Subject: Radio-controlled mulcher for firebreaks

Hello,

We are a small firm that builds forestry machines to order, about 40 a year of this one, each for a single customer. Fire services and forest owners want a radio-controlled tracked forestry mulcher to open firebreaks where nobody should sit in a cab. We have in mind a 53.7 kW diesel carrier with a 1,700 mm drum head that takes stems up to 100 mm. The radio must reach 200 m.

It travels on our customers' trailers, which are 2,000 mm wide between the sides and take 5,000 kg. On side slopes the insurer asks for a stance of at least 2,050 mm over the tracks. It must pass under boughs at 1,600 mm.

It works up, down and across slopes of 30 degrees. The forest floor is soft, so mean ground pressure may not exceed 30 kPa. Between sites it should do 9 km/h. The head must follow ground that leans 8 degrees from the carrier's own lean. Along fences it must cut at least 100 mm outside the tracks; the full stance is not needed there. Some customers will hang other tools in place of the head, up to 1,500 kg, with their weight up to 500 mm ahead of the coupling face.

The brush is tinder dry and the air is full of dust and chaff. The machine must not start a fire, must keep its cooling clear by itself, and must run two hours at full load on one filling. No single electrical fault may defeat the stop. A person standing by the machine must be able to stop it without going near tracks or head. It has to be CE marked.

This is a premium product. Price matters, but a day lost in the forest matters more, so wear parts and filters must be easy to reach.

Regards

The designer's answer:

**What the slope and the trailer ask**

I estimate 3,434 kg for the carrier and 800 kg for the head: 4,234 kg, or 41.5 kN. On 30 degrees, 20.8 kN of that pulls downhill. A 100 mm stem loads the push bar with 6 kN before it breaks, and I allow 4 kN for rolling. The tracks must therefore pull about 31 kN.

The trailer allows 2,000 mm and the slope asks for 2,050 mm. No fixed stance does both, so the tracks must move.

**Tracks wide enough for soft ground**

The idlers stand 1,932 mm apart. On 450 mm tracks the pressure is 41.5 / (2 x 0.45 x 1.932) = 24 kPa. Tracks of 320 mm would give 34 kPa and fail.

Each raised sprocket is turned by a bought two-speed motor with planetary gearbox and spring brake. At the cords' radius of 215 mm, 3,800 Nm gives 17.7 kN a side, 35 kN in all. At 763 degrees a second the machine does 10.3 km/h. The drives' peak of 5,500 Nm can put 2 x 5,500 / 0.215 = 51 kN on an idler, so the tensioner's recoil chamber is preloaded to 55 kN.

**A stance that changes**

Each track frame hangs on two 120 x 120 x 10 tubes that slide in 150 mm cross tubes under the floor. They move 200 mm a side, which takes the width over the tracks from 1,874 to 2,274 mm. With a track out, its centre is 392 mm beyond the outer upper pad. Even the whole weight on one tube gives 41.5 kN x 392 / 134,700 mm³ = 121 MPa, which suits S355.

The tubes run on acetal pads. Seven of the eight round each tube sit on M75 x 2 plugs, because welded tubes scatter and pads wear.

One 63/35 cylinder a side gives 2,155 mm² x 20 MPa = 43 kN. Scrubbing a loaded track sideways takes about 21 kN at a friction of 1, and the pads, which that scrub presses harder as the track is drawn in, about 14 kN more.

**The engine goes down between the tracks**

Engine and pumps form a train 1,400 mm long. The tub is 710 mm wide inside, so the train lies lengthwise. Standing on the deck, the engine would be 325 mm higher and the exhaust would reach 1,705 mm. On the tub's floor it reaches 1,380 mm.

The flywheel drives a 59 cm³ tool pump, a tandem travel pump and a gear pump, one behind another. Once covers, oil tank and electrics shelf are off, two hoops unbolt and the whole train lifts out.

**A drum that fits the trailer**

A motor in line with the drum would add about 425 mm outside a head that is already 1,724 mm over its side plates. I lay it inboard behind the drum and drive 1:1 by a 14M toothed belt in the right side box.

The motor gives 64 cm³ x 38 MPa / 2π = 387 Nm, or 1.76 kN at the teeth's 220 mm radius. At the full 2,200 rpm the engine sustains only about 190 Nm, so the drum must carry the peaks. Its tube weighs 135 kg and alone stores about 61 kJ.

The 36 teeth are 42CrMo4 with brazed carbide tips, each held by one M16 screw. They stand in two mirrored spirals for balance. The wear-plate counter cutters are bolted on, and so are the skids, whose soles are wear plate too.

The push bar is a 60 x 60 x 8 tube. With 6 kN in the middle of a 1,725 mm span it sees at most 6,000 x 1,725 / 4 / 22,700 mm³ = 114 MPa. Its seven prongs are investment cast, as their tapering keel would otherwise be built up from small plates.

**Lift, shift and float**

*Lift.* Two 63/35 cylinders pull 108 kN at 250 bar. Their lever is 227 mm at the bottom of the travel, which gives 24.5 kNm. The 1,500 kg tool needs 14.7 kN x 1.35 m = 19.9 kNm, and frame and coupler about 2 kNm.

*Side shift.* The coupler slides 250 mm each way on two chromed bars, 250 mm apart. Centred, the head loads the bushes with about 47 kN in all. Fully shifted, it hangs 250 mm from the middle of bushes 244 mm apart, which makes that 47 kN x 2 x 250 / 244 = 96 kN. That is 14 kN of friction, and 4 kN more on a side slope, so the 15.3 kN pull of a 40/25 cylinder would fall short there. The heavy tools in the check below ask for 34 kN, so the cylinder is a 63/35, which pulls 2,155 mm² x 20 MPa = 43 kN. Its 73 mm barrel lies 13 mm in front of the lift beam. The rod pulls 123 mm behind the coupler plate, on a bracket 25 mm thick: spread over 280 mm of its foot, that is 43 kN x 123 / 29,200 mm³ = 181 MPa, where 20 mm would see 283 MPa. With 200 bar on its full 3,117 mm² the cylinder would push with 62 kN and bend the bracket with 262 MPa, so the valve's port relief on that side is set to 138 bar, which gives 43 kN there too.

*Float.* The head turns 10 degrees each way on a central pin. The inboard motor would tip a lifted head: 34 kg at about 0.65 m is 217 Nm, and its plate, pulleys and hoses add to that. A spring strut preloaded to 3.5 kN on a 376 mm lever holds 1,316 Nm.

*Flap.* A small cylinder opens the front flap 45 degrees. Shut, its end ribs lie on welded stops, so stems do not load the linkage.

**Chaff, heat and fuel**

The fan is bought with its cooler and hydraulic motor. It draws through slots backed by 2 mm stainless mesh, and reverses to blow the chaff off. A bulkhead with a foam seal keeps hot air from going round again. The silencer is lagged and ends in a spark arrester.

At full load the engine burns about 16 L/h, so 45 L lasts 2.8 hours. Two baffles form a well round the pick-up, for work on slopes.

**Stopping it**

Two stop relays lie in series, each on its own channel through both stop buttons and the receiver. The controller reads back both relays before it enables again. One button lies in a well on the nose, the other in the back of the radiator guard, away from tracks and head.

**Making forty a year**

Press tools and large castings would not pay at this number. Structure is laser-cut S355, bent and welded; tubes are sawn; pins, hubs and bearing housings are turned. Seats that must line up, such as lift bosses, bar brackets and drum discs, are bored after welding. Most hood covers are 2 mm DC01, rolled and bent. Cylinders, rollers, tracks, valves and most electrics are bought.

**Hoses, assembly and service**

The rotor motor's hoses run in one wrap under the push bar. Behind it they bow to the left, and that slack serves lift, shift and float together. Screw couplings at the nose let the head come off. Bows in the travel hoses pay out as the tracks extend.

The hull is welded first. Lift frame, tanks and power pack follow, then electrics and covers, then track frames and tracks, and last the finished head.

In service, the air filter draws out through the left hood door, a screw tensions the belt, and the rotor's bearings are greased from the backs of the side boxes. The hydraulic oil filter lies under the screwed nose lid.

**Check against the brief**

- Engine power: met, 53.7 kW.
- Drum head: met at 1,700 mm between side plates. The teeth sweep 1,654 mm, so with the head centred even a drawn-in track runs 110 mm outside the cut.
- Stems of 100 mm: to be tested.
- Radio, 200 m: the receiver's rating; to be tested in forest.
- Trailer width: met, 1,917 mm over the flap's bearing bolts, with tracks in and head centred.
- Mass: not yet shown. I estimate 4,234 kg against the trailer's 5,000 kg. A sum by assemblies comes nearer 4,540 kg, so the first machine must be weighed. With a 1,500 kg tool in place of the head the lower estimate gives 4,934 kg, but the higher about 5,240 kg, which is too much, so the buyer must be asked whether such a tool can travel separately.
- Stance: met, 2,274 mm.
- Height: met, 1,380 mm of the 1,600 mm allowed, with the head carried low. Fully raised, the push bar reaches about 1,740 mm, so it must come down under boughs.
- Ground pressure: met with the mulching head, 24 kPa of the 30 kPa allowed, or 26 kPa at 4,540 kg. With a 1,500 kg tool it is 48.4 / (2 x 0.45 x 1.932) = 28 kPa on the lower estimate, which must be worked out again from the weighed carrier.
- Slope: pull is met, 35 kN against 31 kN, or 32 kN at 4,540 kg; the drives' peak gives 51 kN. Grip, tipping, and fuel and oil pick-up are to be tested.
- Speed: met, 10.3 km/h for the 9 km/h asked.
- Following the ground: met, 10 degrees each way where 8 are needed.
- Cutting along fences: reach met, 140 mm outside a drawn-in track; on side slopes the full shift takes 18 kN, and the cylinder pulls 43 kN. With the track out, the cut ends 60 mm inside it.
- Tools of 1,500 kg: lifting moment and side shift met; stability when the machine faces downhill not met; structure, and tipping once that is put right, to be tested. With the carrier's centre of gravity roughly 0.9 m behind the front idlers, the tool's 1.14 m ahead and both 0.5 m up, a 30 degree descent leaves 33.7 kN x 0.53 m = 17.9 kNm to hold 14.7 kN x 1.24 m = 18.2 kNm, so it would tip. Before release the front idlers must move forward, by a distance to be worked out with the tool fully raised; that costs a longer track and room behind the shifted coupler. Shifting such a tool sideways takes about 13 kN with the coupler centred, but 13 kN x 2 x 250 / 244 = 27 kN at the end of its travel, and 34 kN there on a 30 degree side slope. A 40/25 cylinder, with 25 kN to the left and only 15.3 kN to the right, could not use its full travel either way; the 63/35 cylinder pulls and pushes with 43 kN. The model still shows the front idlers in their present place.
- Two hours' running: met by estimate, 2.8 hours.
- Stop: two channels and a rear button are provided; fault tests and CE assessment are to be done.
- Fire safety and self-cleaning: to be tested. Teeth can also strike sparks from stones, and the model has no extinguisher yet; one must be chosen and placed before release.
- Access to filters and wear parts: met for air filter, hydraulic filter and the head's wear parts by the left hood door, the nose lid and bolted parts. Reach to the engine's own oil and fuel filters is to be checked.
- Price: not costed.

design.py (build123d, millimetres) builds the pieces and their assembly, and ends with product, the parts list, where each made piece names the folder of its shop programs. Its other words: bodies: what moves as one, the first standing still; joins: how the copies of a body hold; joints: a tree, each at 0 in the pose drawn; stops: copies that meet at the end of a range; loops: pins that close a linkage; couples: gears, screws, belts and cables; rolls: how it runs on the floor; cables: drawn only; order: each copy with the way it comes from, and how far; show: about six seconds of the product at work; along: threaded on before the wire is fixed; yearly: how many are made in a year; spec: the ratings, loads, sizes and flows of such a product; drives: what moves each axis; tools: tool points with their payload. Part 1 of 7:

FILE: design.py
"""Radio-controlled tracked forestry mulcher: a 53.7 kW carrier with a 1,700 mm drum head.

x runs to the rear, y to the machine's right, z up. Handed things are drawn for the right side.
Lift frame, coupler and head are drawn about the rotor's axis, with the skids level.
"""
import collections
import functools
import itertools
import math

from build123d import *
from build123d.topology import SkipClean


S355, S235, DC01, WEAR = "structural steel S355", "mild steel S235", "steel DC01", "wear steel 450 HB"
C45, ALLOY, SHAFTING, BRONZE, ACETAL = "steel C45", "alloy steel 42CrMo4", "hardened shaft steel", "phosphor bronze", "acetal (POM)"
YELLOW, BLACK, RED, GREY = "#f8bb14 paint", "#1b1d24 paint", "#c41e34 paint", "#555a63 paint"
ZINC, RUBBER, PLASTIC = "zinc steel", "black rubber", "black plastic"


def sin(angle):
    return math.sin(math.radians(angle))


def cos(angle):
    return math.cos(math.radians(angle))


def tan(angle):
    return math.tan(math.radians(angle))


def polar(reach, angle, about=(0, 0)):
    return about[0] + reach * cos(angle), about[1] + reach * sin(angle)


def bolt_circle(across, count, about=(0, 0), start=0):
    return [polar(across / 2, start + 360 * k / count, about) for k in range(count)]


def grid(us, vs):
    return list(itertools.product(us, vs))


def rectangle(u0, u1, v0, v1, r=0):
    return [(u0, v0, r), (u1, v0, r), (u1, v1, r), (u0, v1, r)]


def square(side, about, r=0):
    return rectangle(about[0] - side / 2, about[0] + side / 2, about[1] - side / 2, about[1] + side / 2, r)


def symmetric(half):
    """An outline from its half at positive u."""
    return [*half, *((-p[0], *p[1:]) for p in reversed(half))]


def heading(a, b):
    return math.degrees(math.atan2(b[1] - a[1], b[0] - a[0]))


# ---------------------------------------------------------------- sizes: fasteners
PITCH = {3: 0.5, 5: 0.8, 6: 1, 8: 1.25, 10: 1.5, 12: 1.75, 16: 2, 20: 2.5, 22: 1.5, 27: 2, 36: 2, 75: 2}
CLEAR = {3: 3.4, 5: 5.5, 6: 6.6, 8: 9, 10: 11, 12: 13.5, 16: 17.5, 20: 22}
HEXAGON = {6: (10, 4), 8: (13, 5.3), 10: (16, 6.4), 12: (18, 7.5), 16: (24, 10), 20: (30, 12.5)}
SOCKET = {5: (8.5, 4), 6: (10, 5), 8: (13, 6), 10: (16, 8), 12: (18, 10), 16: (24, 14), 20: (30, 17)}
FIT_UP = 0.3  # play of a tube or boss in the cut hole that it is welded into
WEDGE = {"M6": (6.5, 10.8, 1.8), "M10": (10.7, 16.6, 2), "M12": (13, 19.5, 2.5), "M12 wide": (13, 25.4, 3.4),
         "M16": (17, 25.4, 3.4)}  # wedge-lock washer pairs: bore, outside, height
PRESS, BUSH_PRESS, RING_PRESS = 0.06, 0.09, 0.015  # interference at 25 mm, of a large bush, and of a bearing's turning ring (N7, m5)
RUN, PILOT = 0.06, 0.15  # play of a shaft in its bush, and of a spigot
BEAM_WALL, VENT_D = 8, 6  # of the large square tubes; lets the air out of a tube that is welded shut
BUSH_BORE, BUSH_OD, BUSH_LENGTH = 70, 80, 40
WASHER_D, WASHER_T, SHOULDER_LENGTH = 56, 6, 20

# ---------------------------------------------------------------- sizes: track units
TRACK_Y, TRACK_WIDTH, TRACK_LINKS = 712, 450, 60
CARCASS, LUG, CORD = 30, 27, 15  # band, tread lug, and the cords above the inner face
POCKET_DEPTH, POCKET_WIDTH, GUIDE_LUG = 22, 32, 32
IDLER_R = 200
IDLER_Z = IDLER_R + CARCASS + LUG
FRONT_IDLER, REAR_IDLER, SPROCKET, CARRIER = (33, IDLER_Z), (1965, IDLER_Z), (1640, 600), (845, 612)
SPROCKET_TEETH, SPROCKET_T, CARRIER_R = 15, 25, 55
SPROCKET_ROOT, SPROCKET_CREST, SPROCKET_TIP_R, TOOTH_IN_MESH = 38, 24, 219, 3  # a tooth is so thick at its root and at its crest
ROLLER_R, ROLLER_X, ROLLER_PITCH, ROLLERS = 95, 490, 237, 6
ROLLER_SPOTS = [(ROLLER_X + k * ROLLER_PITCH, CARCASS + LUG + ROLLER_R) for k in range(ROLLERS)]
GUIDE, TELESCOPE_WALL, GUIDE_MOUTH, GUIDE_END = 100, 8, 215, 1020
ARM_TUBE, ARM_TUBE_WALL, ARM_PLAY, ARM_TOP, ARM_NOSE, ARM_END = 90, 12.5, 0.5, 40, 50, 485  # top, nose and end from the idler's axis
ARM, ARM_BORE = GUIDE - 2 * TELESCOPE_WALL - ARM_PLAY, ARM_TUBE - 2 * ARM_TUBE_WALL
REAR_ARM, REAR_ARM_WALL, SADDLE_FOOT, SADDLE_STRAP = 80, 10, 228, 22  # it is as high as the guide
ARM_BOLTS, GREASE_PORT, GREASE_PORT_D = (365, 425), 980, 30  # from the idler's axis
TAKE_UP, LET_DOWN = 40, 60  # the front idler's way forward from a new track's length, and back for recoil and fitting
KEEPER_SLOT = (ARM_BOLTS[0] - TAKE_UP, ARM_BOLTS[-1] + LET_DOWN)
BEAM_HALF, BEAM_T, BEAM_CHAMFER, BEAM_FOOT, BEAM_X0, BEAM_X1 = 155, 10, 45, 105, 175, 1755
GUIDE_COVER_X, GUIDE_COVER_HALF, GUIDE_COVER_TOP, GUIDE_COVER_T = (305, 535), 70, 425, 5
BEAM_TOP = IDLER_Z + ARM_TOP + TELESCOPE_WALL + BEAM_T
ARM_Z, GUIDE_Z = ARM_TOP - ARM / 2, ARM_TOP + TELESCOPE_WALL - GUIDE / 2  # the arm bears on the guide's roof, and has its play below and beside it
INNER_TOWER_Y, INNER_TOWER_T, OUTER_TOWER_Y, OUTER_TOWER_T = TRACK_Y - 95, 20, TRACK_Y + 87, 8
PANEL_Y, PANEL_T = OUTER_TOWER_Y + OUTER_TOWER_T, 3
PANEL_BOLTS = [(880, 457), (1090, 350), (1340, 350), (1620, 350), (1410, 535), (1410, 495)]
TIE_LUGS, TIE_LUG_T = [(355, 310), (1690, 330)], 12
BOLT_GUARD, BOLT_GUARD_D, BOLT_GUARD_WALL = 50, 45, 5
SLIDE, SLIDE_WALL, SLIDE_X, SLIDE_END, EXTENSION = 120, 10, (600, 1250), 10, 200
PAD_D, PAD_T, PAD_PEG, PAD_PEG_LENGTH, SLIDE_NIPPLE_Y = 70, 6.7, 25, 7, 420
INNER_PADS_Y, OUTER_PADS_Y, LOW_PAD_Y = 246, 520, 492  # the lower outer pad stands back from the track beam
COLLAR_T, COLLAR_LENGTH, COLLAR_LAP, PLUG_D, PLUG_HOLE, PLUG_RELIEF = 25, 120, 20, 75, 76, 5
PLUG_LOCK, PLUG_LOCK_Z, PLUG_PIN_D, PLUG_PINS = 20, 14, 8, bolt_circle(50, 2)
SLIDE_Z = BEAM_TOP + SLIDE / 2
SPREADER = (925, SLIDE_Z)  # the extension cylinder
SPREADER_BOLTS, SPREADER_HOLE, SPREADER_PAD_T = bolt_circle(112, 4, SPREADER, 45), 75, 20
SPREADER_SPIGOT, SPREADER_FLOAT = 26, 2  # the rod floats in the tower, so the slides' play does not bend it
DRUM, DRIVE_PILOT, DRIVE_FLANGE, DRIVE_DEPTH = 245, 180, 20, 175
DRIVE_BOLTS, SPROCKET_BOLTS = bolt_circle(220, 8, start=22.5), bolt_circle(285, 10)
RIM_FROM, RIM_WIDTH, RIM_T, WEB_T = 72, 65, 12, 12  # along the axle, from the middle of the track
HUB_D, HUB_FROM, HUB_TO, CAP_T = 130, 50, 186, 10
CAP_BOLTS = bolt_circle(108, 8, start=22.5)
IDLER_BEARING, IDLER_SEATS, AXLE_D = (45, 85, 19), (62, 150), 55  # 6209, which asks for a shoulder of 52
RINGS_END = IDLER_SEATS[1] + IDLER_BEARING[2]
AXLE_END = RINGS_END - 0.5  # it ends short, so that the end washer clamps both inner rings and their spacer to the shoulder

# ---------------------------------------------------------------- sizes: hull
HULL_Y, HULL_T, TAIL_X = 365, 10, 2090
INSIDE_Y = HULL_Y - HULL_T
CROSS_TUBE, CROSS_TUBE_END = 150, 580
FLOOR_Z = SLIDE_Z + CROSS_TUBE / 2
FLOOR_TOP = FLOOR_Z + HULL_T
DECK_Z, DECK_T, DECK_EDGE = 785, 10, 322
RIM_Z = DECK_Z - DECK_T
CHIN, NOSE_LEAN, NOSE_T, NOSE_HALF, NOSE_R, WING_ANGLE = (-125, 530), 17, 8, 305, 20, 70
WING = (HULL_Y - NOSE_HALF - (NOSE_R + NOSE_T) * sin(WING_ANGLE)) / cos(WING_ANGLE)
WING_DEPTH = (NOSE_R + NOSE_T) * (1 - cos(WING_ANGLE)) + WING * sin(WING_ANGLE)
NOSE_TOP_X = CHIN[0] + (RIM_Z - CHIN[1]) * tan(NOSE_LEAN)
LIFT_PIVOT, ANCHOR, ANCHOR_BLOCK, ANCHOR_BLOCK_X = (250, 310), (640, 655), 70, 85
BOSS_D, HULL_BOSS_FROM, HULL_BOSS_TO, CROSS_BOLT_Y, PIVOT_TUBE_D = 105, 277, 367, 318, 100
BELLY_T, BELLY_BOLTS = 8, grid(SLIDE_X, (-330, -110, 110, 330))
DRIVE_HOSE_PORTS, LIFT_HOSE_PORTS, FLOOR_PORT = [(945, 520), (995, 520), (1045, 520)], [(845, 750), (878, 735)], (985, -235)
NOSE_PORT, FLOOR_PORT_D, DRIVE_PORT_D, LIFT_PORT_D = (20, 0), 70, 42, 24
SIDE_HATCH, SIDE_HATCH_T, SIDE_HATCH_BOLTS = (70, 275, 600, 770), 3, [(250, 755), (250, 680), (97, 650)]
SUMP_HATCH, SUMP_HATCH_T, SUMP_HATCH_BOLTS = (1660, 1885, -110, 110), 6, grid((1680, 1865), (-130, 130))

# ---------------------------------------------------------------- sizes: hood
HOOD_Y, SKIN, SHOULDER = 450, 2, 150
FRAME_T = 6
FRAME_Y = HOOD_Y - SKIN - FRAME_T
FRAME_X, FRAME_FOOT, TAPER_START = 700, 715, (280, 368)
HOOP_T, HOOP_X, HOOP_WIDTH, HOOP_Z, REAR_HOOP_X, REAR_HOOP_WIDTH = 8, 745, 102, 1310, 2070, 60
FRONT_SLOPE, MID_SLOPE, MID_X, HOOD_X, HOOD_Z, SEAM = 10, 6, 849, 1184, 1345, 2
COVER_X, COVER_TOP_EDGE, CREASE = 160, 255, (265, 950)
COWL_HALF, COWL_T, COWL_R, BULKHEAD_X, LEDGE_T, LEDGE_HALF = 250, 6, 6, 200, 6, 295
COWL_FOOT = (NOSE_TOP_X + 3, DECK_Z + (COWL_T + COWL_R) * sin(NOSE_LEAN))
COWL_HEIGHT, LID_T, LID_X = 414, 4, 72
LID_BOLTS = grid((222, 715), (-275, 275))
FACE_BOLTS, LIGHT_UP, LIGHT_SCREWS = grid((-203, 203), (40, 220, 390)), 370, (-110, 110)
FRONT_COVER_BOLTS, MID_COVER_BOLTS = [(727, 1110), (727, 860)], [(868, 1017), (1155, 975)]
VENT_BOLTS, HOOD_BOLTS = [(869, 890), (869, 808), (1255, 810)], [(1870, 1165), (1915, 1165)]
DOOR_BOLTS, POD_BOLTS = [(1210, 1045), (2000, 1105)], [(1335 + 50 * k, 876 + 4 * k) for k in range(3)]
TRIM_BOLTS, POD_DEPTH = [(1290, 945), (1800, 1020)], 17
HANDLE, HANDLE_SCREWS, HANDLE_T, LATCH_LIFT = (1318, 1142), (-56, 56), 4, 10
HANDLE_BOLTS = [(HANDLE[0] + x, HANDLE[1]) for x in HANDLE_SCREWS]
SPINE_HALF, SPINE_T, SPINE_BOLTS = 240, 4, grid((1196, 2052), (-210, 0, 210))  # the hood's fixed middle
HINGE_X, HINGE_Y, HINGE_RISE, HINGE_LEAF_T, DOOR_RANGE = (1400, 1850), SPINE_HALF + SEAM / 2, 7, 3, 110
HINGE_SCREWS, HINGE_REACH = (-22, 22), 25  # along the axis, and to each side of it
DOOR_GUIDE = (HOOD_BOLTS[0][0] - 15, HOOD_BOLTS[1][0] + 15, HOOD_BOLTS[0][1] - 13, HOOD_BOLTS[0][1] + 13)
HOOP_BOLTS = grid((HOOP_X + HOOP_WIDTH / 2,), (880, 1100))  # both hoops come off to let the power pack out
MID_HOOP_X, MID_HOOP_WIDTH, MID_HOOP_T, MID_HOOP_BOLTS = 1165, 43, 5, grid((1187,), (950, 1010))
AIR_WALL_X, AIR_WALL_T, AIR_WINDOW, AIR_SEAL_T, AIR_SEAL_WIDTH = 2076, 4, (-335, 335, 815, 1280), 22, 20
TAB_ALONG, TAB_Z, TAB_WIDTH, TAB_KNEE, TAB_LAP, TAB_BEND, TAB_LEAN = 47, 771, 36, 23.5, 16, 26.6, 1.5  # from the sill's front end
DISPLAY_WINDOW, TRAY_DEPTH, DISPLAY, KEY_SWITCH = (450, 680, 925, 1065), 18, (590, 997), (485, 970)
BUTTONS, DISPLAY_SCREWS = [(400, 1034), (400, 965)], (-50, 50)
COUPLING_Y, COUPLING_Z, DRAIN_Z = -340, (1132, 972), 1053
STOP_BUTTON, ANTENNA, ISOLATOR, HORN = (420, -175), (640, -150), (310, 880), (335, 1080)
WELL_DEPTH, PILOT_PORT_D = 36, 36
PILOT_Y, FLAP_COUPLING_Z, SENSOR_SOCKET_Z = -276, (1100, 1060), 1020
FUSE_BOX, FUSE_SCREWS = (305, 985), (-52, 52)
GUARD_T, GUARD_X0, GUARD_X1, GUARD_Z0, GUARD_Z1, GUARD_RIB_Z = 4, 1960, 2355, 790, 1262, 1015
GUARD_BOLTS = [(1984, 900), (2071, 1080)]
REAR_BUTTON_Z, WELL_HOLE, STOP_LEAD_PORT, STOP_LEAD_PORT_D = 1140, 110, (400, 840), 12
DOOR_VENTS, DOOR_VENT_SPAN, MID_VENTS, MID_VENT_SPANS, VENT_WIDTH = range(28, 850, 30), (22, 66), range(12, 300, 27), [(6, 37), (43, 74)], 12
BULKHEAD_VENTS_Y, BULKHEAD_VENT_Z = (285, 310, 335), (815, 865)
MESH_T, MESH_LAP, MESH_LAP_ANGLE = 1, 8, 4  # a screen reaches so far beyond its slots

# ---------------------------------------------------------------- sizes: power pack, tanks and electrics
CRANK_Z, BELL_X, PUMP_PLATE_D, PUMP_PLATE_T, PUMP_SPIGOT = 680, 1090, 412, 15, 5
BELL_PILOT, BELL_BOLTS = 361.95, bolt_circle(381, 12, start=15)  # SAE 4 housing
FLYWHEEL_D, FLYWHEEL_DEPTH, COUPLING_BOLTS = 314.3, 53.8, bolt_circle(295.3, 8)  # SAE 10 flywheel
SAE_C, SAE_B, SAE_A = (127, grid((-57.25, 57.25), (-57.25, 57.25))), (101.6, [(-73, 0), (73, 0)]), (82.55, [(-53.2, 0), (53.2, 0)])  # pilot, bolts
TOOL_PUMP, TRAVEL_PUMP, GEAR_PUMP, PUMP_FLANGE = 245, 330, 95, 16
TOOL_PUMP_X = BELL_X - PUMP_PLATE_T
TRAVEL_PUMP_X = TOOL_PUMP_X - TOOL_PUMP
GEAR_PUMP_X = TRAVEL_PUMP_X - TRAVEL_PUMP
ENGINE_FEET, MOUNT_HEIGHT, MOUNT_BOLTS, FOOT_T = grid((1120, 1560), (-265, 265)), 80, (-50, 50), 15
FOOT_PLATE_T = 6  # of engine mounts, cooler and what stands on the shelf
STACK, STACK_Z, STACK_BOLTS = (1250, 170), 1285, (-50, 50)
FAN_X, FAN_Z, COOLER_BOLTS = 1920, 1045, grid((1930, 2030), (-392, 392))
TANK_T, FUEL_BASE_T, OIL_BASE_T, NECK_D, NECK_WALL, NECK_HOLE, NECK_PROUD = 3, 10, 6, 60, 3, 70, 14
FUEL_TANK, FUEL_NECK, FUEL_BOLTS = (114, 385, 292, 303), (280, 0), grid((140, 360), (-307, 307))  # x0, x1, half width, height
OIL_TANK, OIL_NECK, OIL_BOLTS = (352, 682, 275, 351), (600, 110), grid((420, 640), (-340, 340))
FUEL_DRAIN, FUEL_SENDER, OIL_DRAIN, OIL_BAFFLES_Y, FUEL_BAFFLES_Y = (340, 0), (245, -55), (250, 490), (-55,), (-90, 90)
CLEANING_PORT, CLEANING_D, CLEANING_RING_D, CLEANING_COVER_T, CLEANING_BOLTS = (450, 110), 140, 190, 8, bolt_circle(166, 6)
SOCKET_D, SOCKET_WALL, DIP_TUBE_D, DIP_TUBE_WALL, STUB_OUT = 36, 5, 12, 1.5, 18
FILTER, FILTER_BOLTS, TANK_SEAT_T, FILTER_INLET_TURN = (560, -110), (-55, 55), 12, 50
VALVES, VALVE_BOLTS, VALVE_BASE_T, VALVE_HEIGHT = (800, -235), grid((-75, 75), (-90, 90)), 10, 105
BATTERY_X, BATTERY, BATTERY_LUG, CLAMP_T, CLAMP_BOLT_Y = 112, (175, 353, 190), (6, 10.5), 6, 192  # the lugs are those of hold-down B13
TRAY_T, MAT_T = 12, 2
BATTERY_Z = DECK_Z + TRAY_T - BATTERY_LUG[1]
CLAMP_BOLTS = grid((BATTERY_X,), (-CLAMP_BOLT_Y, CLAMP_BOLT_Y))
SHELF_X0, SHELF_X1, SHELF_T, SHELF_BOLTS = 851, 1065, 6, grid((885, 1035), (-340, 340))
SHELF_X, SHELF_TOP = (SHELF_X0 + SHELF_X1) / 2, DECK_Z + SHELF_T
CONTROLLER_Y, RELAY_BOX_Y, RECEIVER_Y, UNIT_BOLTS = 20, 230, -255, (-92, 92)
CLEANER, CLEANER_AXIS, CLEANER_OUTLET, CLEANER_WAY = (1600, -110, 1141), 100, 155, 90  # its foot, on the engine; axis and outlet from there; half its way out
INTAKE_MOUTH = (CLEANER[0], 140, CLEANER[2] + CLEANER_AXIS)
BOARD, BOARD_T, BOARD_Z, BOARD_HOLES = (120, 120), 1.6, 10, grid((-55, 55), (-55, 55))
RELAY_BOX, BOX_WALL, BOX_SCREWS = (156, 150, 48), 3, grid((-71, 71), (-68, 68))
BOX_PORTS, BOX_PORT_Z, GASKET_T, GASKET_ROOM = (-46, -19, 19, 46), 30, 3, 2
CABLE_GLAND_D, CABLE_GLAND_PITCH, CABLE_GLAND_LENGTH, BOX_LEAD_D, SUPPLY_LEAD_D, SUPPLY_CORES = 16, 1.5, 25, 8, 4, (-2.4, 2.4)

# ---------------------------------------------------------------- sizes: lift frame and coupler
PIVOT, ROD_EYE, LIFT_POSE = (1385, 125), (975, 286), 2.5
HEAD = Pos(LIFT_PIVOT[0], 0, LIFT_PIVOT[1]) * Rot(0, LIFT_POSE, 0) * Pos(-PIVOT[0], 0, -PIVOT[1])
LIFT_RANGE, SIDE_SHIFT, FLOAT, FLAP_RANGE = (-8.5, 21), 250, 10, 45
LIFT_ARM_Y, EAR_T, ANCHOR_GAP, RAM_Y, RAM_EYE, THRUST_T = (372, 448), 20, 60, 418, 40, 3
ARM_BOSS_FROM, ARM_BOSS_TO, ARM_NIPPLE_Y = HULL_BOSS_TO + THRUST_T + 0.5, 474, 422  # the bosses of hull and frame are faced to their spans after welding
ANCHOR_Y = HULL_Y + EAR_T + ANCHOR_GAP / 2
PIN_D, PIN_LENGTH, PIN_HEAD_D, PIN_HEAD, KEEPER = 30, 96, 70, 6, 26
LIFT_BEAM, LIFT_BEAM_SIDE = (790, 115), 120
BARS, BRACKET_Y, SLEEVE_D, SLEEVE_HALF, SLEEVE_WEB_Y = [(626, 240), (626, -10)], 465, 105, 150, 70
BAR_D, BAR_CAP_T, WIPER_ROOM = BUSH_BORE - PILOT, 8, 8
SHIFTER, SHIFTER_BARREL, SHIFTER_FLANGE = (680, 115), 73, 15
SHIFTER_BOLTS = [(SHIFTER[0], SHIFTER[1] + z) for z in (-55, 55)]
BRACKET_CLAMPS = grid((BARS[0][0],), (SHIFTER[1] - 50, SHIFTER[1] + 50))  # holes that a bracket is held by for boring
HEADSTOCK_X, HEADSTOCK_T, KING_Z, KING_PIN_D, KING_BUSH_OD, KING_HUB_D = 510, 15, 336, 50, 60, 85
COUPLER_X, COUPLER_T, BRACKET_T = HEADSTOCK_X + HEADSTOCK_T + PAD_T + 0.3, 25, 25
COUPLER_BACK, BAR_END = COUPLER_X + COUPLER_T, BRACKET_Y + BRACKET_T
COUPLER_PADS = [(side * y, z) for y, z in ((300, -40), (240, 265)) for side in (1, -1)]
KING_NIPPLE, KING_LAND, KING_RELIEF, KING_PLAY = 28, 12, 3, 0.4
GUIDE_PIN, GUIDE_PIN_D, GUIDE_PIN_END, LOCK_X, LOCK_D, LOCK_FOOT, LOCK_TURN = (410, 85), 30, 30, 14, 12, 24, 30
CENTRING_X, CENTRING_STROKE, HEAD_POST, COUPLER_POST, POST_D, KEEPER_PIN_D = 465, 70, (-255, -40), (185, -40), 30, 5

# ---------------------------------------------------------------- sizes: head
SIDE_Y, SIDE_T, BOX_DEPTH, CHEEK_T, COVER_T, WALL_T = 850, 12, 71, 10, 4, 5
BOX_Y = SIDE_Y + SIDE_T
CHEEK_Y = BOX_Y + BOX_DEPTH
COVER_Y = CHEEK_Y + CHEEK_T
ROOF_Z, SHELL_T, SHELL_BACK, SHELL_KNEE, SHELL_LIP = 300, 6, 245, (105, 140), 32
REAR_TUBE_SIDE, REAR_TUBE_WALL, CRUSH_SLEEVE_D, CRUSH_SLEEVE_WALL, FLAP_RIB_T, SKID_RIB_T, KING_CAP_T = 80, 8, 28, 5, 10, 8, 10
SKIRT_T, SKIRT_FOOT, SKIRT_STRIP, SKIRT_STRIPS_Y, STRIP_BOLTS = 10, -225, (520, 40, 6), (-578, 0, 578), (-240, -80, 80, 240)
SKIRT_BOLTS_Y = [strip_y + y for strip_y in SKIRT_STRIPS_Y for y in STRIP_BOLTS]
COVER_OUTLINE = [(68, 297, 12), (502, 297, 95), (502, 35, 50), (186, -157, 30), (-137, -157, 80), (-137, 108, 20)]
COVER_BOLTS = [(116, 276), (337, 276), (481, 148), (396, -4), (263, -85), (107, -136), (-116, -12), (-18, 189)]
LUG_OUTLINE = [(-90, 320, 60), (-45, 372, 30), (12, 372, 30), (55, 320, 20), (196, 320, 20), (238, 368, 20), (386, 368, 28)]
FRONT_FOOT, REAR_FEET, STRUT_TOP = (-11, 346), [(263, 344), (305, 344), (359, 344)], (-5, 855)
STRUT_WIDTH, FRONT_STRUT, REAR_STRUT, STRUT_WALL, STRUT_LEAN, STRUT_LENGTH, HORN_T = 70, 60, 50, 4, 19, 572, 8
STRUT_Y = BOX_Y + BOX_DEPTH / 2
BELT_GUARD_T, BOX_DRAIN_X, BOX_DRAIN_D = 2, 25, 10
PUSH_BAR, PUSH_BAR_SIDE, PUSH_BAR_TILT, PRONGS, PRONG_PITCH = (-188, 864), 60, 8.5, 7, 246
PUSH_BAR_WALL, PUSH_BAR_R = 8, 12  # hot finished
WRAP, WRAP_D, CLAMP_Y, BRACE_TOP = (-121, 816), 90, (-355, 330), 512.2
FLAP_PIN, FLAP_TUBE, FLAP_HALF, FLAP_T, FLAP_RIB_Y = (-146, 254), 45, 847, 5, (-837, -280, 280, 837)
FLAP_LINE = [(FLAP_PIN[0] - 2, FLAP_PIN[1] + FLAP_TUBE / 2 + FLAP_T / 2), (-228, 268, 12), (-335, 172, 12), (-355, 105, 12), (-345, 62)]
STUB_PIN_D, STUB_PIN_FROM, SPRING_PIN_Y, SPRING_PIN_D = 30, 785, 812, 10
JOURNAL_D, FLAP_BUSH_OD, DIAMOND_T, DIAMOND_BOLTS = 20, 25, 10, (-33, 33)
LEVER_Y, LEVER_T, LEVER, LEVER_ANGLE, FLAP_ANCHOR = 897, 20, 70, -68, (110, 215)
LEVER_END = polar(LEVER, LEVER_ANGLE, FLAP_PIN)
FLAP_HEEL, FLAP_STOP_T = [(-318, 110), (-290, 160)], 20  # the edge of the end ribs that lies on the stops
CUTTERS, CUTTER_PITCH, CUTTER_T, CUTTER_ROWS = 9, 170, 25, (-95, -40)
CUTTER_BAR, CUTTER_BAR_T = (-114, -14), 15
CUTTER_TOP = ROOF_Z - SHELL_T - CUTTER_BAR_T
CUTTER_Y = [(k - (CUTTERS - 1) / 2) * CUTTER_PITCH for k in range(CUTTERS)]
BRIDGE_Z, BRIDGE_T, STOCK_WEB_Y, STOCK_WEB_T, STOCK_WEB_FOOT, GUSSET_Y = 262, 8, 295, 12, -110, (-300, -130, 130, 300)
SOLE_LINE, SOLE_T, SOLE_WIDTH, SKID_T = [(-280, -85), (-232, -223, 135), (385, -223, 95), (462, -110)], 10, 95, 10
SKID_BOLTS = [(-228, -78), (-214, -112), (-160, -160), (346, -130), (354, -164), (266, -168)]
SKID_RIBS = (85, 335, 535, 662, 830)  # along the sole
DRUM_R, DRUM_WALL, DRUM_HALF, DISC_Y, DISC_T, TIP_R = 136.5, 12.5, 844, 747, 25, 220
DISC_SEAT_D, DISC_SEAT_DEPTH, BALANCE_T, BALANCE_R, BALANCE_ARC = 152, 2, 16, 175, 50
TEETH, TOOTH_PITCH, TOOTH_WIDTH, TOOTH_STEP, HOLDER_T = 36, 46, 44, 140, 40
TOOTH_LEDGE, TOOTH_BOLT_Z, HOLDER_BACK = 150, 175, 48
STUB_Y, STUB_FLANGE, STUB_SPIGOT, STUB_END, STUB_BOLTS = DISC_Y + DISC_T - DISC_SEAT_DEPTH, 16, 80, 940, bolt_circle(116, 6)
ROTOR_BEARING, BEARING_Y, BEARING_FLOAT, INNER_SEAL, OUTER_SEAL = (60, 110, 28), 832, 3, (70, 90, 10), (55, 72, 8)
BEARING_END, PULLEY_BORE = BEARING_Y + ROTOR_BEARING[2], OUTER_SEAL[0]
CIRCLIP_T, GROOVE_D, GROOVE_WIDTH, SEAT_END = 2, 57, 2.15, BEARING_END + 7  # DIN 471 for 60 mm
HOUSING_D, HOUSING_FROM, HOUSING_FLANGE, BEARING_LID_T, HOUSING_BOLTS = 152, 810, 8, 8, bolt_circle(176, 4, start=45)
GREASE_WAY, BANJO_HEIGHT, BANJO_REACH, REMOTE_NIPPLE_Z, NIPPLE_STEM = 43, 10, 22, 85, 20
LABYRINTH_GAP, END_RING_T = 2, 15
PULLEY_R, PULLEY_TEETH, PULLEY_WIDTH, TAPER_BUSH, BELT_WIDTH = 88, 40, 51, 45, 40  # 14M, bush 2517
PULLEY_Y, KEY, KEY_Y = STUB_END - PULLEY_WIDTH, (16, 10, 40, 6), STUB_END - 23  # DIN 6885: width, height, length, depth in the shaft
MOTOR, MOTOR_FLANGE, MOTOR_NOSE_D, MOTOR_PORTS, MOTOR_PORT_Y, MOTOR_PORT_Z = (362, 150), 18, 100, (-55, 42), 450, 265
BELT_ANGLE, BELT_TAKE_UP, MOTOR_PLATE_T, MOTOR_PLATE_END, BELT_LUG_GAP, BELT_LUG_T = heading((0, 0), MOTOR), 4, 20, 110, 12, 12
MOTOR_PLATE_BOLTS = [(u, side * v) for u, v in ((-45, 110), (80, 72)) for side in (1, -1)]  # along and across the belt
FLAP_HOSE_PORT = (270, 235)


# ---------------------------------------------------------------- the list of pieces
def listed(title, make, **entry):
    make = functools.cache(make)
    make.title, make.entry = title, entry
    return make


def title_of(make):
    return make.__name__.removeprefix("make_").replace("_", " ").capitalize()


def made(material, finish, **more):
    return lambda make: listed(title_of(make), make, folder=make.__name__.removeprefix("make_"), material=material, finish=finish, **more)


def bought(name, grams, finish, material="steel", **more):
    return lambda make: listed(title_of(make), make, bought=name, grams=grams, finish=finish, material=material, **more)


def thread(d, mouth, inward, depth, male=False, pitch=None):
    return {"male": male, "d": d, "pitch": pitch or PITCH[d], "from": list(mouth), "to": list(Vector(mouth) + Vector(inward) * depth)}


# ---------------------------------------------------------------- sketches and features
def rounded(points):
    """A closed wire through corners (u, v) or (u, v, radius)."""
    corners, turns = [Vector(p[0], p[1]) for p in points], []
    for k, (here, point) in enumerate(zip(corners, points)):
        if len(point) < 3 or not point[2]:
            turns.append((here, here))
            continue
        back, on = (corners[k - 1] - here).normalized(), (corners[(k + 1) % len(points)] - here).normalized()
        half, r = back.get_angle(on) / 2, point[2]
        turns.append((here + back * (r / tan(half)), here + (back + on).normalized() * (r / sin(half) - r), here + on * (r / tan(half))))
    edges = []
    for k, turn in enumerate(turns):
        run = turn[0] - turns[k - 1][-1]
        assert run.dot(corners[k] - corners[k - 1]) > -1e-6, f"the radii before {points[k]} overlap"
        if run.length > 1e-6:
            edges.append(Edge.make_line(turns[k - 1][-1], turn[0]))
        if len(turn) == 3:
            edges.append(Edge.make_three_point_arc(*turn))
    return Wire(edges)


def beside(line, by):
    """The line of corners (u, v, radius) moved to its left."""
    ways = [(Vector(*b[:2]) - Vector(*a[:2])).normalized() for a, b in zip(line, line[1:])]
    moved = []
    for point, a, b in zip(line, ways[:1] + ways, ways + ways[-1:]):
        shift = (a + b) * (by / (1 + a.dot(b)))
        radius = point[2] - math.copysign(1, a.cross(b).Z) * by if len(point) > 2 else 0
        moved.append((point[0] - shift.Y, point[1] + shift.X, max(radius, 0)))
    return moved


def strip(line, t):
    """The section of a sheet that is bent along a centre line."""
    return beside(line, t / 2) + beside(line, -t / 2)[::-1]


def profile(outline, holes=None, slots=(), windows=(), plane=Plane.XZ):
    """A sketch: an outline (or a diameter), less holes {d: spots}, slots (from, to, width) and windows."""
    with BuildSketch(plane) as sketch:
        if isinstance(outline, list):
            add(Face(rounded(outline)))
        else:
            Circle(outline / 2)
        for d, spots in (holes or {}).items():
            with Locations(*spots):
                Circle(d / 2, mode=Mode.SUBTRACT)
        openings = [*windows, *(slot(*s) for s in slots)]
        if openings:
            add([Face(rounded(opening)) for opening in openings], mode=Mode.SUBTRACT)
    return sketch.sketch


def slot(a, b, width):
    way, reach = heading(a, b), width / math.sqrt(2)
    return [(*polar(reach, way + turn, end), width / 2) for end, turn in ((b, -45), (b, 45), (a, 135), (a, 225))]


def half_section(points):
    """The sketch that a turned piece is revolved from: corners (r, z) or (r, z, chamfer)."""
    corners = []
    for k, point in enumerate(points):
        here = Vector(*point[:2])
        near = (Vector(*points[k - 1][:2]), Vector(*points[(k + 1) % len(points)][:2]))
        corners += [tuple(here + (n - here).normalized() * point[2])[:2] for n in near] if len(point) > 2 else [point]
    return profile(corners)


def ring_section(bore, outside, z0, z1, edge=0.5):
    return half_section([(bore / 2, z0, edge), (outside / 2, z0, edge), (outside / 2, z1, edge), (bore / 2, z1, edge)])


def box_section(w, h, wall, plane=Plane.XZ, r=None):
    r = r or 2 * wall
    return profile(rectangle(-w / 2, w / 2, -h / 2, h / 2, r),
                   windows=[rectangle(wall - w / 2, w / 2 - wall, wall - h / 2, h / 2 - wall, r - wall)], plane=plane)


def tube_section(d, wall, plane=Plane.XY):
    return profile(d, {d - 2 * wall: [(0, 0)]}, plane=plane)


def hexagon(flats, plane=Plane.XY):
    return profile(bolt_circle(flats / cos(30), 6), plane=plane)


def fold(plane, a, b, t, r, angle):
    """The bend on the left of the edge a to b of a sheet that stands on plane, and the plane of the flange beyond it."""
    a, b, up = plane.from_local_coords(a[:2]), plane.from_local_coords(b[:2]), plane.z_dir
    hinge = Axis(a + up * (t + r), b - a) if angle > 0 else Axis(a - up * r, a - b)
    bend = Solid.revolve(Face(Wire.make_polygon([a, b, b + up * t, a + up * t])), abs(angle), hinge)
    return bend, Plane(hinge.position + (a - hinge.position).rotate(Axis((0, 0, 0), hinge.direction), abs(angle)), b - a,
                       up.rotate(Axis((0, 0, 0), hinge.direction), abs(angle)))


def seen_on(plane, *points):
    return [tuple(plane.to_local_coords(Vector(p)))[:2] for p in points]


def rod(d, a, b):
    return Solid.make_cylinder(d / 2, (Vector(b) - Vector(a)).length, Plane(a, z_dir=Vector(b) - Vector(a)))


def block(x0, x1, y0, y1, z0, z1, r=0):
    solid = Solid.make_box(x1 - x0, y1 - y0, z1 - z0, Plane((x0, y0, z0)))
    return solid.fillet(r, solid.edges()) if r else solid


def tapped(d, mouth, inward, depth):
    """The room of a blind tapped hole, with its deeper drill and the drill's point."""
    core, bottom = round(d - PITCH[d], 1) / 2, depth + 3 * PITCH[d]
    corners = [(0, 0), (d / 2, 0), (d / 2, depth), (core, depth), (core, bottom), (0, bottom + core / tan(59))]
    return Plane(mouth, z_dir=inward) * Solid.revolve(Plane.XZ * Face(rounded(corners)), 360, Axis.Z)


def thread_rooms(threads):
    return [rod(t["d"], t["from"], t["to"]) for t in threads if not t["male"]]


def keyway(key, shaft_d, middle):
    """The sketch of a keyway's floor on the +x side of a shaft along z."""
    width, _, length, depth = key
    return profile(rectangle(-width / 2, width / 2, middle - length / 2, middle + length / 2, width / 2), plane=Plane.YZ.offset(shaft_d / 2 - depth))


def hub_slot(key, shaft_d, z0, z1):
    return block(0, shaft_d / 2 - key[3] + key[1] + 0.3, -key[0] / 2, key[0] / 2, z0, z1)


def left_hand(make):
    with BuildPart() as part:
        add(mirror(make(), Plane.XZ, mode=Mode.PRIVATE))
    return part.part


# ---------------------------------------------------------------- standard parts
def shank(d, length):
    return half_section([(0, 0), (0, -length), (d / 2, -length, 0.6), (d / 2, 0)])


def make_bolt(d, length):
    flats, high = HEXAGON[d]
    with BuildPart() as part:
        revolve(half_section([(0, 0), (flats * 0.6, 0), (flats * 0.6, high - flats * 0.08), (flats * 0.48, high), (0, high)]), Axis.Z)
        extrude(hexagon(flats), high, mode=Mode.INTERSECT)
        revolve(shank(d, length), Axis.Z)
    return part.part


def make_cap_screw(d, length):
    head, key = SOCKET[d]
    with BuildPart() as part:
        revolve(half_section([(0, 0), (head / 2, 0), (head / 2, d, d / 10), (0, d)]), Axis.Z)
        extrude(hexagon(key, Plane.XY.offset(d * 0.45)), d, mode=Mode.SUBTRACT)
        revolve(shank(d, length), Axis.Z)
    return part.part


def make_button_screw(d, length):
    with BuildPart() as part:
        revolve(profile([(0, 0), (d * 0.875, 0), (d * 0.875, d * 0.08), (d * 0.7, d * 0.4, d * 0.4), (d * 0.35, d * 0.55), (0, d * 0.55)]), Axis.Z)
        extrude(hexagon(d * 0.6, Plane.XY.offset(d * 0.2)), d, mode=Mode.SUBTRACT)
        revolve(shank(d, length), Axis.Z)
    return part.part


def make_nut(d, flats, high):
    with BuildPart() as part:
        revolve(ring_section(d, flats * 1.2, 0, high, 0.4), Axis.Z)
        extrude(hexagon(flats), high, mode=Mode.INTERSECT)
    return part.part


def make_insert_nut(d, flats, high, top):
    with BuildPart() as part:
        add(make_nut(d, flats, high))
        revolve(half_section([(d / 2, high), (flats * 0.47, high), (flats * 0.47, top, flats * 0.07), (d / 2, top)]), Axis.Z)
    return part.part


def make_shoulder_screw(d, size, length, head, high):
    with BuildPart() as part:
        revolve(shank(size, length), Axis.Z)
        revolve(half_section([(0, 0), (d / 2 - 0.03, 0), (d / 2 - 0.03, SHOULDER_LENGTH), (head / 2, SHOULDER_LENGTH),
                              (head / 2, SHOULDER_LENGTH + high, 1), (0, SHOULDER_LENGTH + high)]), Axis.Z)
        extrude(hexagon(d / 2, Plane.XY.offset(SHOULDER_LENGTH + high / 2)), high, mode=Mode.SUBTRACT)
    return part.part


def make_ring(bore, outside, width):
    with BuildPart() as part:
        revolve(ring_section(bore, outside, 0, width), Axis.Z)
    return part.part


def make_lip_seal(bore, outside, width):
    with BuildPart() as part:
        revolve(half_section([(outside / 2, 0), (outside / 2, width), (outside / 2 - 3, width), (outside / 2 - 3, 3), (bore / 2 + 4, 3),
                              (bore / 2 + 3, width - 1), (bore / 2, width - 2), (bore / 2, width - 3), (bore / 2 + 2, 0)]), Axis.Z)
    return part.part


def standard(title, make, *sizes, **entry):
    return listed(title, lambda: make(*sizes), **entry)


@functools.cache
def bolt(d, length):
    return standard(f"Bolt M{d}x{length}", make_bolt, d, length, bought=f"ISO4017 M{d}x{length}", finish=ZINC if length < 100 else "blackened steel")


@functools.cache
def cap_screw(d, length):
    return standard(f"Cap screw M{d}x{length}", make_cap_screw, d, length, bought=f"ISO4762 M{d}x{length}",
                    finish=ZINC if length < 70 else "blackened steel")


@functools.cache
def button_screw(d, length):
    return standard(f"Button screw M{d}x{length}", make_button_screw, d, length, bought=f"ISO7380 M{d}x{length}", finish=ZINC)


@functools.cache
def nut(d):
    return standard(f"Nut M{d}", make_insert_nut, d, HEXAGON[d][0], *{6: (5.2, 7), 12: (10.8, 14.4), 16: (14.8, 19.6)}[d], bought=f"ISO7040 M{d}",
                    finish=ZINC)


@functools.cache
def wedge_washer(size):
    return standard(f"Wedge washer {size}", make_ring, *WEDGE[size], bought=f"wedge-lock washer pair DIN 25201 {size}", finish=ZINC, material="steel")


@functools.cache
def shoulder_screw(d):
    size, length, head, high = {12: (10, 16, 18, 9), 16: (12, 18, 24, 11)}[d]
    return standard(f"Shoulder screw {d}", make_shoulder_screw, d, size, length, head, high,
                    bought=f"shoulder screw ISO 7379 {d}x{SHOULDER_LENGTH} M{size}", finish="blackened steel", material="steel",
                    threads=[thread(size, (0, 0, 0), (0, 0, -1), length, male=True)])


@functools.cache
def lock_nut(d):
    flats, high = {22: (27, 6), 27: (36, 10), 36: (46, 12)}[d]
    return standard(f"Lock nut M{d}", make_nut, d, flats, high, bought=f"lock nut M{d}x{PITCH[d]}", finish=ZINC, material="steel",
                    threads=[thread(d, (0, 0, 0), (0, 0, 1), high)])


def make_race(seat, land, crest, width, play):
    """A bearing's ring, from its seat's diameter to its raceway's."""
    low, high, near, far = land / 2 + play, crest / 2 + play, 0.2 * width - play, 0.8 * width + play
    with BuildPart() as part:
        revolve(half_section([(seat / 2, 0, 0.5), (low, 0), (low, near), (high, near), (high, far), (low, far), (low, width),
                              (seat / 2, width, 0.5)]), Axis.Z)
    return part.part


def bearing(title, name, sizes, grams):  # the rolling elements are drawn as a rib of the inner ring
    """Inner and outer ring."""
    bore, outside, width = sizes
    land, crest = (bore + share * (outside - bore) for share in (0.32, 0.7))
    return (standard(f"{title} inner ring", make_race, bore, land, crest, width, 0, bought=name, grams=grams * 0.5, material="steel", finish="steel"),
            standard(f"{title} outer ring", make_race, outside, land, crest, width, 0.05, bought=name, grams=grams * 0.5, material="steel",
                     finish="steel"))


def lip_seal(title, bore, outside, width):
    return standard(title, make_lip_seal, bore, outside, width, bought=f"shaft seal DIN 3760 {bore}x{outside}x{width} NBR", material="rubber NBR",
                    finish=RUBBER)


hoop_bolt = standard("Hoop bolt M10x16", make_bolt, 10, 16, bought="ISO4017 M10x16", finish="blackened steel")  # its tip lies flush in the hoop
idler_inner_ring, idler_outer_ring = bearing("Idler bearing", "ball bearing 6209-2RS", IDLER_BEARING, 420)
rotor_inner_ring, rotor_outer_ring = bearing("Rotor bearing", "spherical roller bearing 22212 E, open", ROTOR_BEARING, 1150)
idler_seal = lip_seal("Idler seal", AXLE_D, IDLER_BEARING[1], 10)
inner_seal, outer_seal = lip_seal("Inner rotor seal", *INNER_SEAL), lip_seal("Outer rotor seal", *OUTER_SEAL)
WELD_NUT_HOLE = 10.5  # DIN 929 M8


@bought("weld nut DIN 929 M8", 5, YELLOW, threads=[thread(8, (0, 0, -0.9), (0, 0, 1), 6.5)])
def make_weld_nut():
    with BuildPart() as part:
        add(make_nut(8, 14, 5.6))
        extrude(profile(WELD_NUT_HOLE - 0.05, {8: [(0, 0)]}, plane=Plane.XY), -0.9)
    return part.part


@bought("parallel key DIN 6885 A {}x{}x{}".format(*KEY), 46, "steel")
def make_key():
    with BuildPart() as part:
        extrude(keyway(KEY, PULLEY_BORE, KEY_Y), KEY[1])
    return part.part


@bought("grease nipple DIN 71412 A M8", 6, ZINC, threads=[thread(8, (0, 0, 0), (0, 0, -1), 5.5, male=True)])
def make_grease_nipple():
    with BuildPart() as part:
        revolve(half_section([(0, -5.5), (4, -5.5, 0.6), (4, 0), (4, 3), (2.4, 6), (3.25, 7), (3.25, 9.5, 1), (0, 9.5)]), Axis.Z)
        extrude(hexagon(9), 3)
    return part.part


def bush(bore, outside, length, press):
    """Its bore closes to size as it is pressed in."""
    with BuildPart() as part:
        revolve(ring_section(bore + press - 0.01, outside + press, 0, length, min(1, length / 25)), Axis.Z)
    return part.part


@made(BRONZE, "bronze")
def make_bush():
    return bush(BUSH_BORE, BUSH_OD, BUSH_LENGTH, BUSH_PRESS)


@made(S355, ZINC)
def make_end_washer():
    with BuildPart() as part:
        extrude(profile(WASHER_D, {CLEAR[16]: [(0, 0)]}, plane=Plane.XY), WASHER_T)
    return part.part


# ---------------------------------------------------------------- track units
def taut_line(wheels, out):
    """The loop that lies clockwise round wheels (centre, radius), so far outside them."""
    normals = [heading(a, b) + math.degrees(math.acos((ra - rb) / math.dist(a, b))) for (a, ra), (b, rb) in zip(wheels, wheels[1:] + wheels[:1])]
    corners = []
    for k, (centre, r) in enumerate(wheels):
        turn = (normals[k - 1] - normals[k]) % 360
        parts = 1 + int(turn // 175)
        corners += [(*polar((r + out) / cos(turn / parts / 2), normals[k - 1] - turn * (n + 0.5) / parts, centre), r + out) for n in range(parts)]
    return corners


def track_line(out):
    return taut_line([(FRONT_IDLER, IDLER_R), (CARRIER, CARRIER_R), (SPROCKET, IDLER_R), (REAR_IDLER, IDLER_R)], out)


@bought("rubber track 450x90x60, high lug, with iron cores and steel cords", 255000, "#33353c rubber", "rubber")
def make_track():
    cords = rounded(track_line(CORD))
    length = cords.length
    pitch = length / TRACK_LINKS

    def corner(along, out, y):
        share = along / length % 1
        place, way = cords.position_at(share), cords.tangent_at(share)
        return Vector(place.X - way.Y * (out - CORD), y, place.Y + way.X * (out - CORD))

    def ridge(along, root, rows):
        """Through rows (y, lead, length at the root, length at the tip, height of the tip)."""
        return Solid.make_loft([Wire.make_polygon([corner(along + lead + end, out, y)
                                                   for end, out in ((-base / 2, root), (base / 2, root), (tip / 2, high), (-tip / 2, high))])
                                for y, lead, base, tip, high in rows], ruled=True)

    top, edge = CARCASS + LUG, TRACK_WIDTH / 2
    tread = [(6, -55, 44, 26, top), (95, 5, 52, 30, top), (185, 22, 58, 36, top), (edge - 1, 22, 58, 44, CARCASS + 9)]
    meshed = length * cords.param_at_point(polar(IDLER_R + CORD, TOOTH_IN_MESH * 360 / SPROCKET_TEETH, SPROCKET))
    links = [meshed + (k + 0.5) * pitch for k in range(TRACK_LINKS)]
    with BuildPart() as part:
        extrude(profile(track_line(CARCASS), windows=[track_line(0)]), edge, both=True)
        add([ridge(at + (side < 0) * pitch / 2, CARCASS - 3, [(side * y, *row) for y, *row in tread]) for at in links for side in (1, -1)]
            + [ridge(at, 3, [(side * y, 0, 44, 24, -GUIDE_LUG) for y in (24, 66)]) for at in links for side in (1, -1)], clean=False)
        pockets = [ridge(at + pitch / 2, -3, [(y, 0, 48, 38, POCKET_DEPTH - 1) for y in (-POCKET_WIDTH / 2, POCKET_WIDTH / 2)]) for at in links]
        grooves = [ridge(at + pitch / 2, -3, [(side * 150, 0, 20, 14, 2), (side * (edge + 1), 0, 36, 16, 11)]) for at in links for side in (1, -1)]
        add(pockets + grooves, mode=Mode.SUBTRACT, clean=False)
    return part.part


def beam_outside(foot):
    half, top, r = BEAM_HALF, BEAM_TOP, 35
    return [(-half, foot), (-half, top - BEAM_CHAMFER, r), (BEAM_CHAMFER - half, top, r), (half - BEAM_CHAMFER, top, r),
            (half, top - BEAM_CHAMFER, r), (half, foot)]

@made(S355, BLACK)
def make_track_beam():
    half, top, outside = BEAM_HALF, BEAM_TOP, beam_outside(BEAM_FOOT)
    mouth, front = FRONT_IDLER[0] + IDLER_R + LET_DOWN + 10, FRONT_IDLER[0]
    with BuildPart() as part:
        extrude(profile(outside + beside(outside, -BEAM_T)[::-1], plane=Plane.YZ.offset(BEAM_X0)), BEAM_X1 - BEAM_X0)
        extrude(profile([(BEAM_X0 - 5, 165), (215, 215), (mouth, 215, 10), (mouth, top + 5), (BEAM_X0 - 5, top + 5)]), half, both=True,
                mode=Mode.SUBTRACT)
        add([rod(CLEAR[20], (x, -half, z), (x, half, z)) for x, z in ROLLER_SPOTS], mode=Mode.SUBTRACT)
        extrude(profile(slot(*((front + x, 0) for x in KEEPER_SLOT), CLEAR[12]), plane=Plane.XY.offset(top)), -BEAM_T, mode=Mode.SUBTRACT)
        add(rod(GREASE_PORT_D, (front + GREASE_PORT, 0, top), (front + GREASE_PORT, 0, top - BEAM_T)), mode=Mode.SUBTRACT)
    return part.part


@made(S355, BLACK)
def make_front_guide():  # about the idler's axis; its slot lets the keeper screws slide, and its seam is scraped flush inside
    top = GUIDE / 2
    with BuildPart() as part:
        extrude(box_section(GUIDE, GUIDE, TELESCOPE_WALL, Plane.YZ.offset(GUIDE_MOUTH)), GUIDE_END - GUIDE_MOUTH)
        extrude(profile(slot(*((x, 0) for x in KEEPER_SLOT), CLEAR[12]), plane=Plane.XY.offset(top)), -TELESCOPE_WALL, mode=Mode.SUBTRACT)
        add(rod(GREASE_PORT_D, (GREASE_PORT, 0, top), (GREASE_PORT, 0, top - TELESCOPE_WALL)), mode=Mode.SUBTRACT)
    return part.part


@made(S355, BLACK)
def make_rear_arm():  # about the idler's axis; welded along the beam's roof
    with BuildPart() as part:
        extrude(box_section(REAR_ARM, GUIDE, REAR_ARM_WALL, Plane.YZ.offset(-ARM_NOSE)), ARM_NOSE + ARM_END)
        add(rod(AXLE_D + FIT_UP, (0, -REAR_ARM, -GUIDE_Z), (0, REAR_ARM, -GUIDE_Z)), mode=Mode.SUBTRACT)
    return part.part


@made(S355, BLACK)
def make_arm_saddle():  # shuts the beam's end round the rear arm, and leads that arm's twist into both legs
    wall = beside(beam_outside(SADDLE_FOOT), -BEAM_T - FIT_UP / 2)
    half, roof, floor = (REAR_ARM + FIT_UP) / 2, wall[2][1], IDLER_Z + GUIDE_Z - (GUIDE + FIT_UP) / 2
    strap = [(half + SADDLE_STRAP, SADDLE_FOOT, 5), (half + SADDLE_STRAP, floor - SADDLE_STRAP, 30)]
    with BuildPart() as part:
        extrude(profile(symmetric([(half, floor, 2 * REAR_ARM_WALL), (half, roof), *wall[3:], *strap]), plane=Plane.YZ), -BEAM_T)
    return part.part


@made(S235, BLACK)
def make_guide_cover():  # keeps stones off the keeper screws, which go in through its two holes
    with BuildPart() as part:
        extrude(profile(arch(GUIDE_COVER_HALF, GUIDE_COVER_T, BEAM_TOP, GUIDE_COVER_TOP, 12), plane=Plane.YZ.offset(GUIDE_COVER_X[0])),
                GUIDE_COVER_X[1] - GUIDE_COVER_X[0])
        add([rod(22, (FRONT_IDLER[0] + x, 0, BEAM_TOP), (FRONT_IDLER[0] + x, 0, GUIDE_COVER_TOP)) for x in ARM_BOLTS], mode=Mode.SUBTRACT)
    return part.part


@made(S355, BLACK)
def make_guide_stop():  # takes the track's pull from the tensioner
    with BuildPart() as part:
        extrude(profile(square(GUIDE - 8, (0, GUIDE_Z - ARM_Z), 15), {CLEAR[12]: [(0, 0)]}, plane=Plane.YZ), BEAM_T)
    return part.part


def cylinder_barrel(d, bore, rod_d, length, stroke):
    """A barrel along z that ends in its gland at z = 0."""
    bottom = -GLAND - PISTON - stroke
    return half_section([(0, -length), (d / 2, -length, 2), (d / 2, 0, 2), (rod_d / 2, 0), (rod_d / 2, -GLAND), (bore / 2, -GLAND),
                         (bore / 2, bottom), (0, bottom)])


def cylinder_rod(bore, rod_d, gland, left, end):
    """A rod with its piston, which has so much of its stroke left before the gland."""
    top = gland - GLAND - left
    return half_section([(0, top - PISTON), (bore / 2 - 0.05, top - PISTON), (bore / 2 - 0.05, top), (rod_d / 2 - 0.05, top),
                         (rod_d / 2 - 0.05, end), (0, end)])


GLAND, PISTON = 25, 30
TENSIONER_UNIT, TENSIONER_LENGTH = f"grease track tensioner 66 x {TAKE_UP + LET_DOWN} with nitrogen recoil chamber, 55 kN preload", 450
TENSIONER_THREAD = [thread(12, (0, 0, -TENSIONER_LENGTH), (0, 0, 1), 22)]


@bought(TENSIONER_UNIT, 8200, GREY, threads=TENSIONER_THREAD)
def make_tensioner():  # along z, from its gland; its grease valve lies in a pocket under the port
    valve = GUIDE_END - TENSIONER_LENGTH - GREASE_PORT
    with BuildPart() as part:
        revolve(cylinder_barrel(76, 66, 40, TENSIONER_LENGTH, TAKE_UP + LET_DOWN), Axis.Z)
        add([rod(GREASE_PORT_D, (24, 0, valve), (40, 0, valve)), *thread_rooms(TENSIONER_THREAD)], mode=Mode.SUBTRACT)
        add(rod(7, (20, 0, valve), (35, 0, valve)))
    return part.part


@bought(TENSIONER_UNIT, 4300, "steel")
def make_tensioner_plunger():  # its square spigot lies in the arm, where the tip of a keeper screw holds it
    reach, spigot = GUIDE_END - TENSIONER_LENGTH - ARM_END, ARM_BORE - 2
    keeper = reach + ARM_END - ARM_BOLTS[-1]
    with BuildPart() as part:
        revolve(cylinder_rod(66, 40, 0, TAKE_UP, reach), Axis.Z)
        extrude(profile(square(ARM - 4, (0, 0), 2 * ARM_TUBE_WALL), plane=Plane.XY.offset(reach)), -12)
        extrude(profile(square(spigot, (0, 0), ARM_TUBE_WALL), plane=Plane.XY.offset(reach)), keeper - reach + 15)
        add(rod(10.5, (spigot / 2 - 8, 0, keeper), (spigot / 2, 0, keeper)), mode=Mode.SUBTRACT)
    return part.part


@made(S355, BLACK)
def make_idler_arm():  # its four faces are milled to the bore of its own guide, and slide there in grease
    nose = Plane.YZ.offset(-ARM_NOSE)
    with BuildPart() as part:
        extrude(box_section(ARM_TUBE, ARM_TUBE, ARM_TUBE_WALL, nose), ARM_NOSE + ARM_END)
        extrude(profile(square(ARM, (0, 0)), plane=nose), ARM_NOSE + ARM_END, mode=Mode.INTERSECT)
        add(rod(AXLE_D + FIT_UP, (0, -ARM, -ARM_Z), (0, ARM, -ARM_Z)), mode=Mode.SUBTRACT)
        add([rod(10, (x, 0, 0), (x, 0, ARM)) for x in ARM_BOLTS], mode=Mode.SUBTRACT)
    return part.part


@made(S355, "steel")
def make_idler_axle():
    seat, shoulder = IDLER_BEARING[0] / 2, IDLER_SEATS[0]
    half = [(AXLE_D / 2, shoulder, 0.5), (seat, shoulder), (seat, AXLE_END, 1), (0, AXLE_END)]
    with BuildPart() as part:
        revolve(half_section([*((r, -z, *edge) for r, z, *edge in half[::-1]), *half]), Axis.Z)
        add([tapped(16, (0, 0, side * AXLE_END), (0, 0, -side), 34) for side in (1, -1)], mode=Mode.SUBTRACT)
    return part.part


@made(S355, "steel")
def make_bearing_spacer():  # between the inner rings; as long as the hub's land between the outer ones
    with BuildPart() as part:
        revolve(ring_section(IDLER_BEARING[0] + FIT_UP, AXLE_D, IDLER_SEATS[0] + IDLER_BEARING[2], IDLER_SEATS[1]), Axis.Z)
    return part.part


@made(S355, BLACK)
def make_idler_rim():
    with BuildPart() as part:
        extrude(tube_section(2 * IDLER_R, RIM_T, Plane.XY.offset(RIM_FROM)), RIM_WIDTH)
    return part.part


@made(S355, BLACK)
def make_idler_web():
    with BuildPart() as part:
        extrude(profile(2 * (IDLER_R - RIM_T) - FIT_UP, {HUB_D + FIT_UP: [(0, 0)]}, plane=Plane.XY.offset(RIM_FROM + RIM_WIDTH / 2)), WEB_T)
    return part.part


@made(S355, BLACK)
def make_idler_hub():
    seat, inner, outer = (IDLER_BEARING[1] - RING_PRESS) / 2, IDLER_SEATS[0] + IDLER_BEARING[2], IDLER_SEATS[1]
    with BuildPart() as part:
        revolve(half_section([(seat, HUB_FROM, 1), (HUB_D / 2, HUB_FROM, 2), (HUB_D / 2, HUB_TO, 1), (seat, HUB_TO, 1), (seat, outer), (38, outer),
                              (38, inner), (seat, inner)]), Axis.Z)
        add([tapped(10, (x, y, HUB_TO), (0, 0, -1), 18) for x, y in CAP_BOLTS], mode=Mode.SUBTRACT)
    return part.part


@made(S355, GREY)
def make_hub_cap():  # bedded in flange sealant
    with BuildPart() as part:
        extrude(profile(HUB_D, {CLEAR[10]: CAP_BOLTS}, plane=Plane.XY.offset(HUB_TO)), CAP_T)
    return part.part


@made(S355, BLACK)
def make_inner_tower():  # carries the final drive
    notches = [p for x in SLIDE_X for p in ((x - (SLIDE + FIT_UP) / 2, BEAM_TOP), (x - (SLIDE + FIT_UP) / 2, BEAM_TOP + SLIDE + FIT_UP / 2, 10),
                                           (x + (SLIDE + FIT_UP) / 2, BEAM_TOP + SLIDE + FIT_UP / 2, 10), (x + (SLIDE + FIT_UP) / 2, BEAM_TOP))]
    outline = [(480, BEAM_TOP), *notches, (1735, BEAM_TOP), (1825, 775, 140), (830, 640, 60), (750, 636, 30), (660, 480, 40), (500, 480, 30)]
    holes = {DRIVE_PILOT + FIT_UP: [SPROCKET], SPREADER_SPIGOT + 2 * SPREADER_FLOAT: [SPREADER],
             CLEAR[16]: [CARRIER, *((SPROCKET[0] + x, SPROCKET[1] + z) for x, z in DRIVE_BOLTS)]}
    with BuildPart() as part:
        extrude(profile(outline, holes), INNER_TOWER_T / 2, both=True)
    return part.part
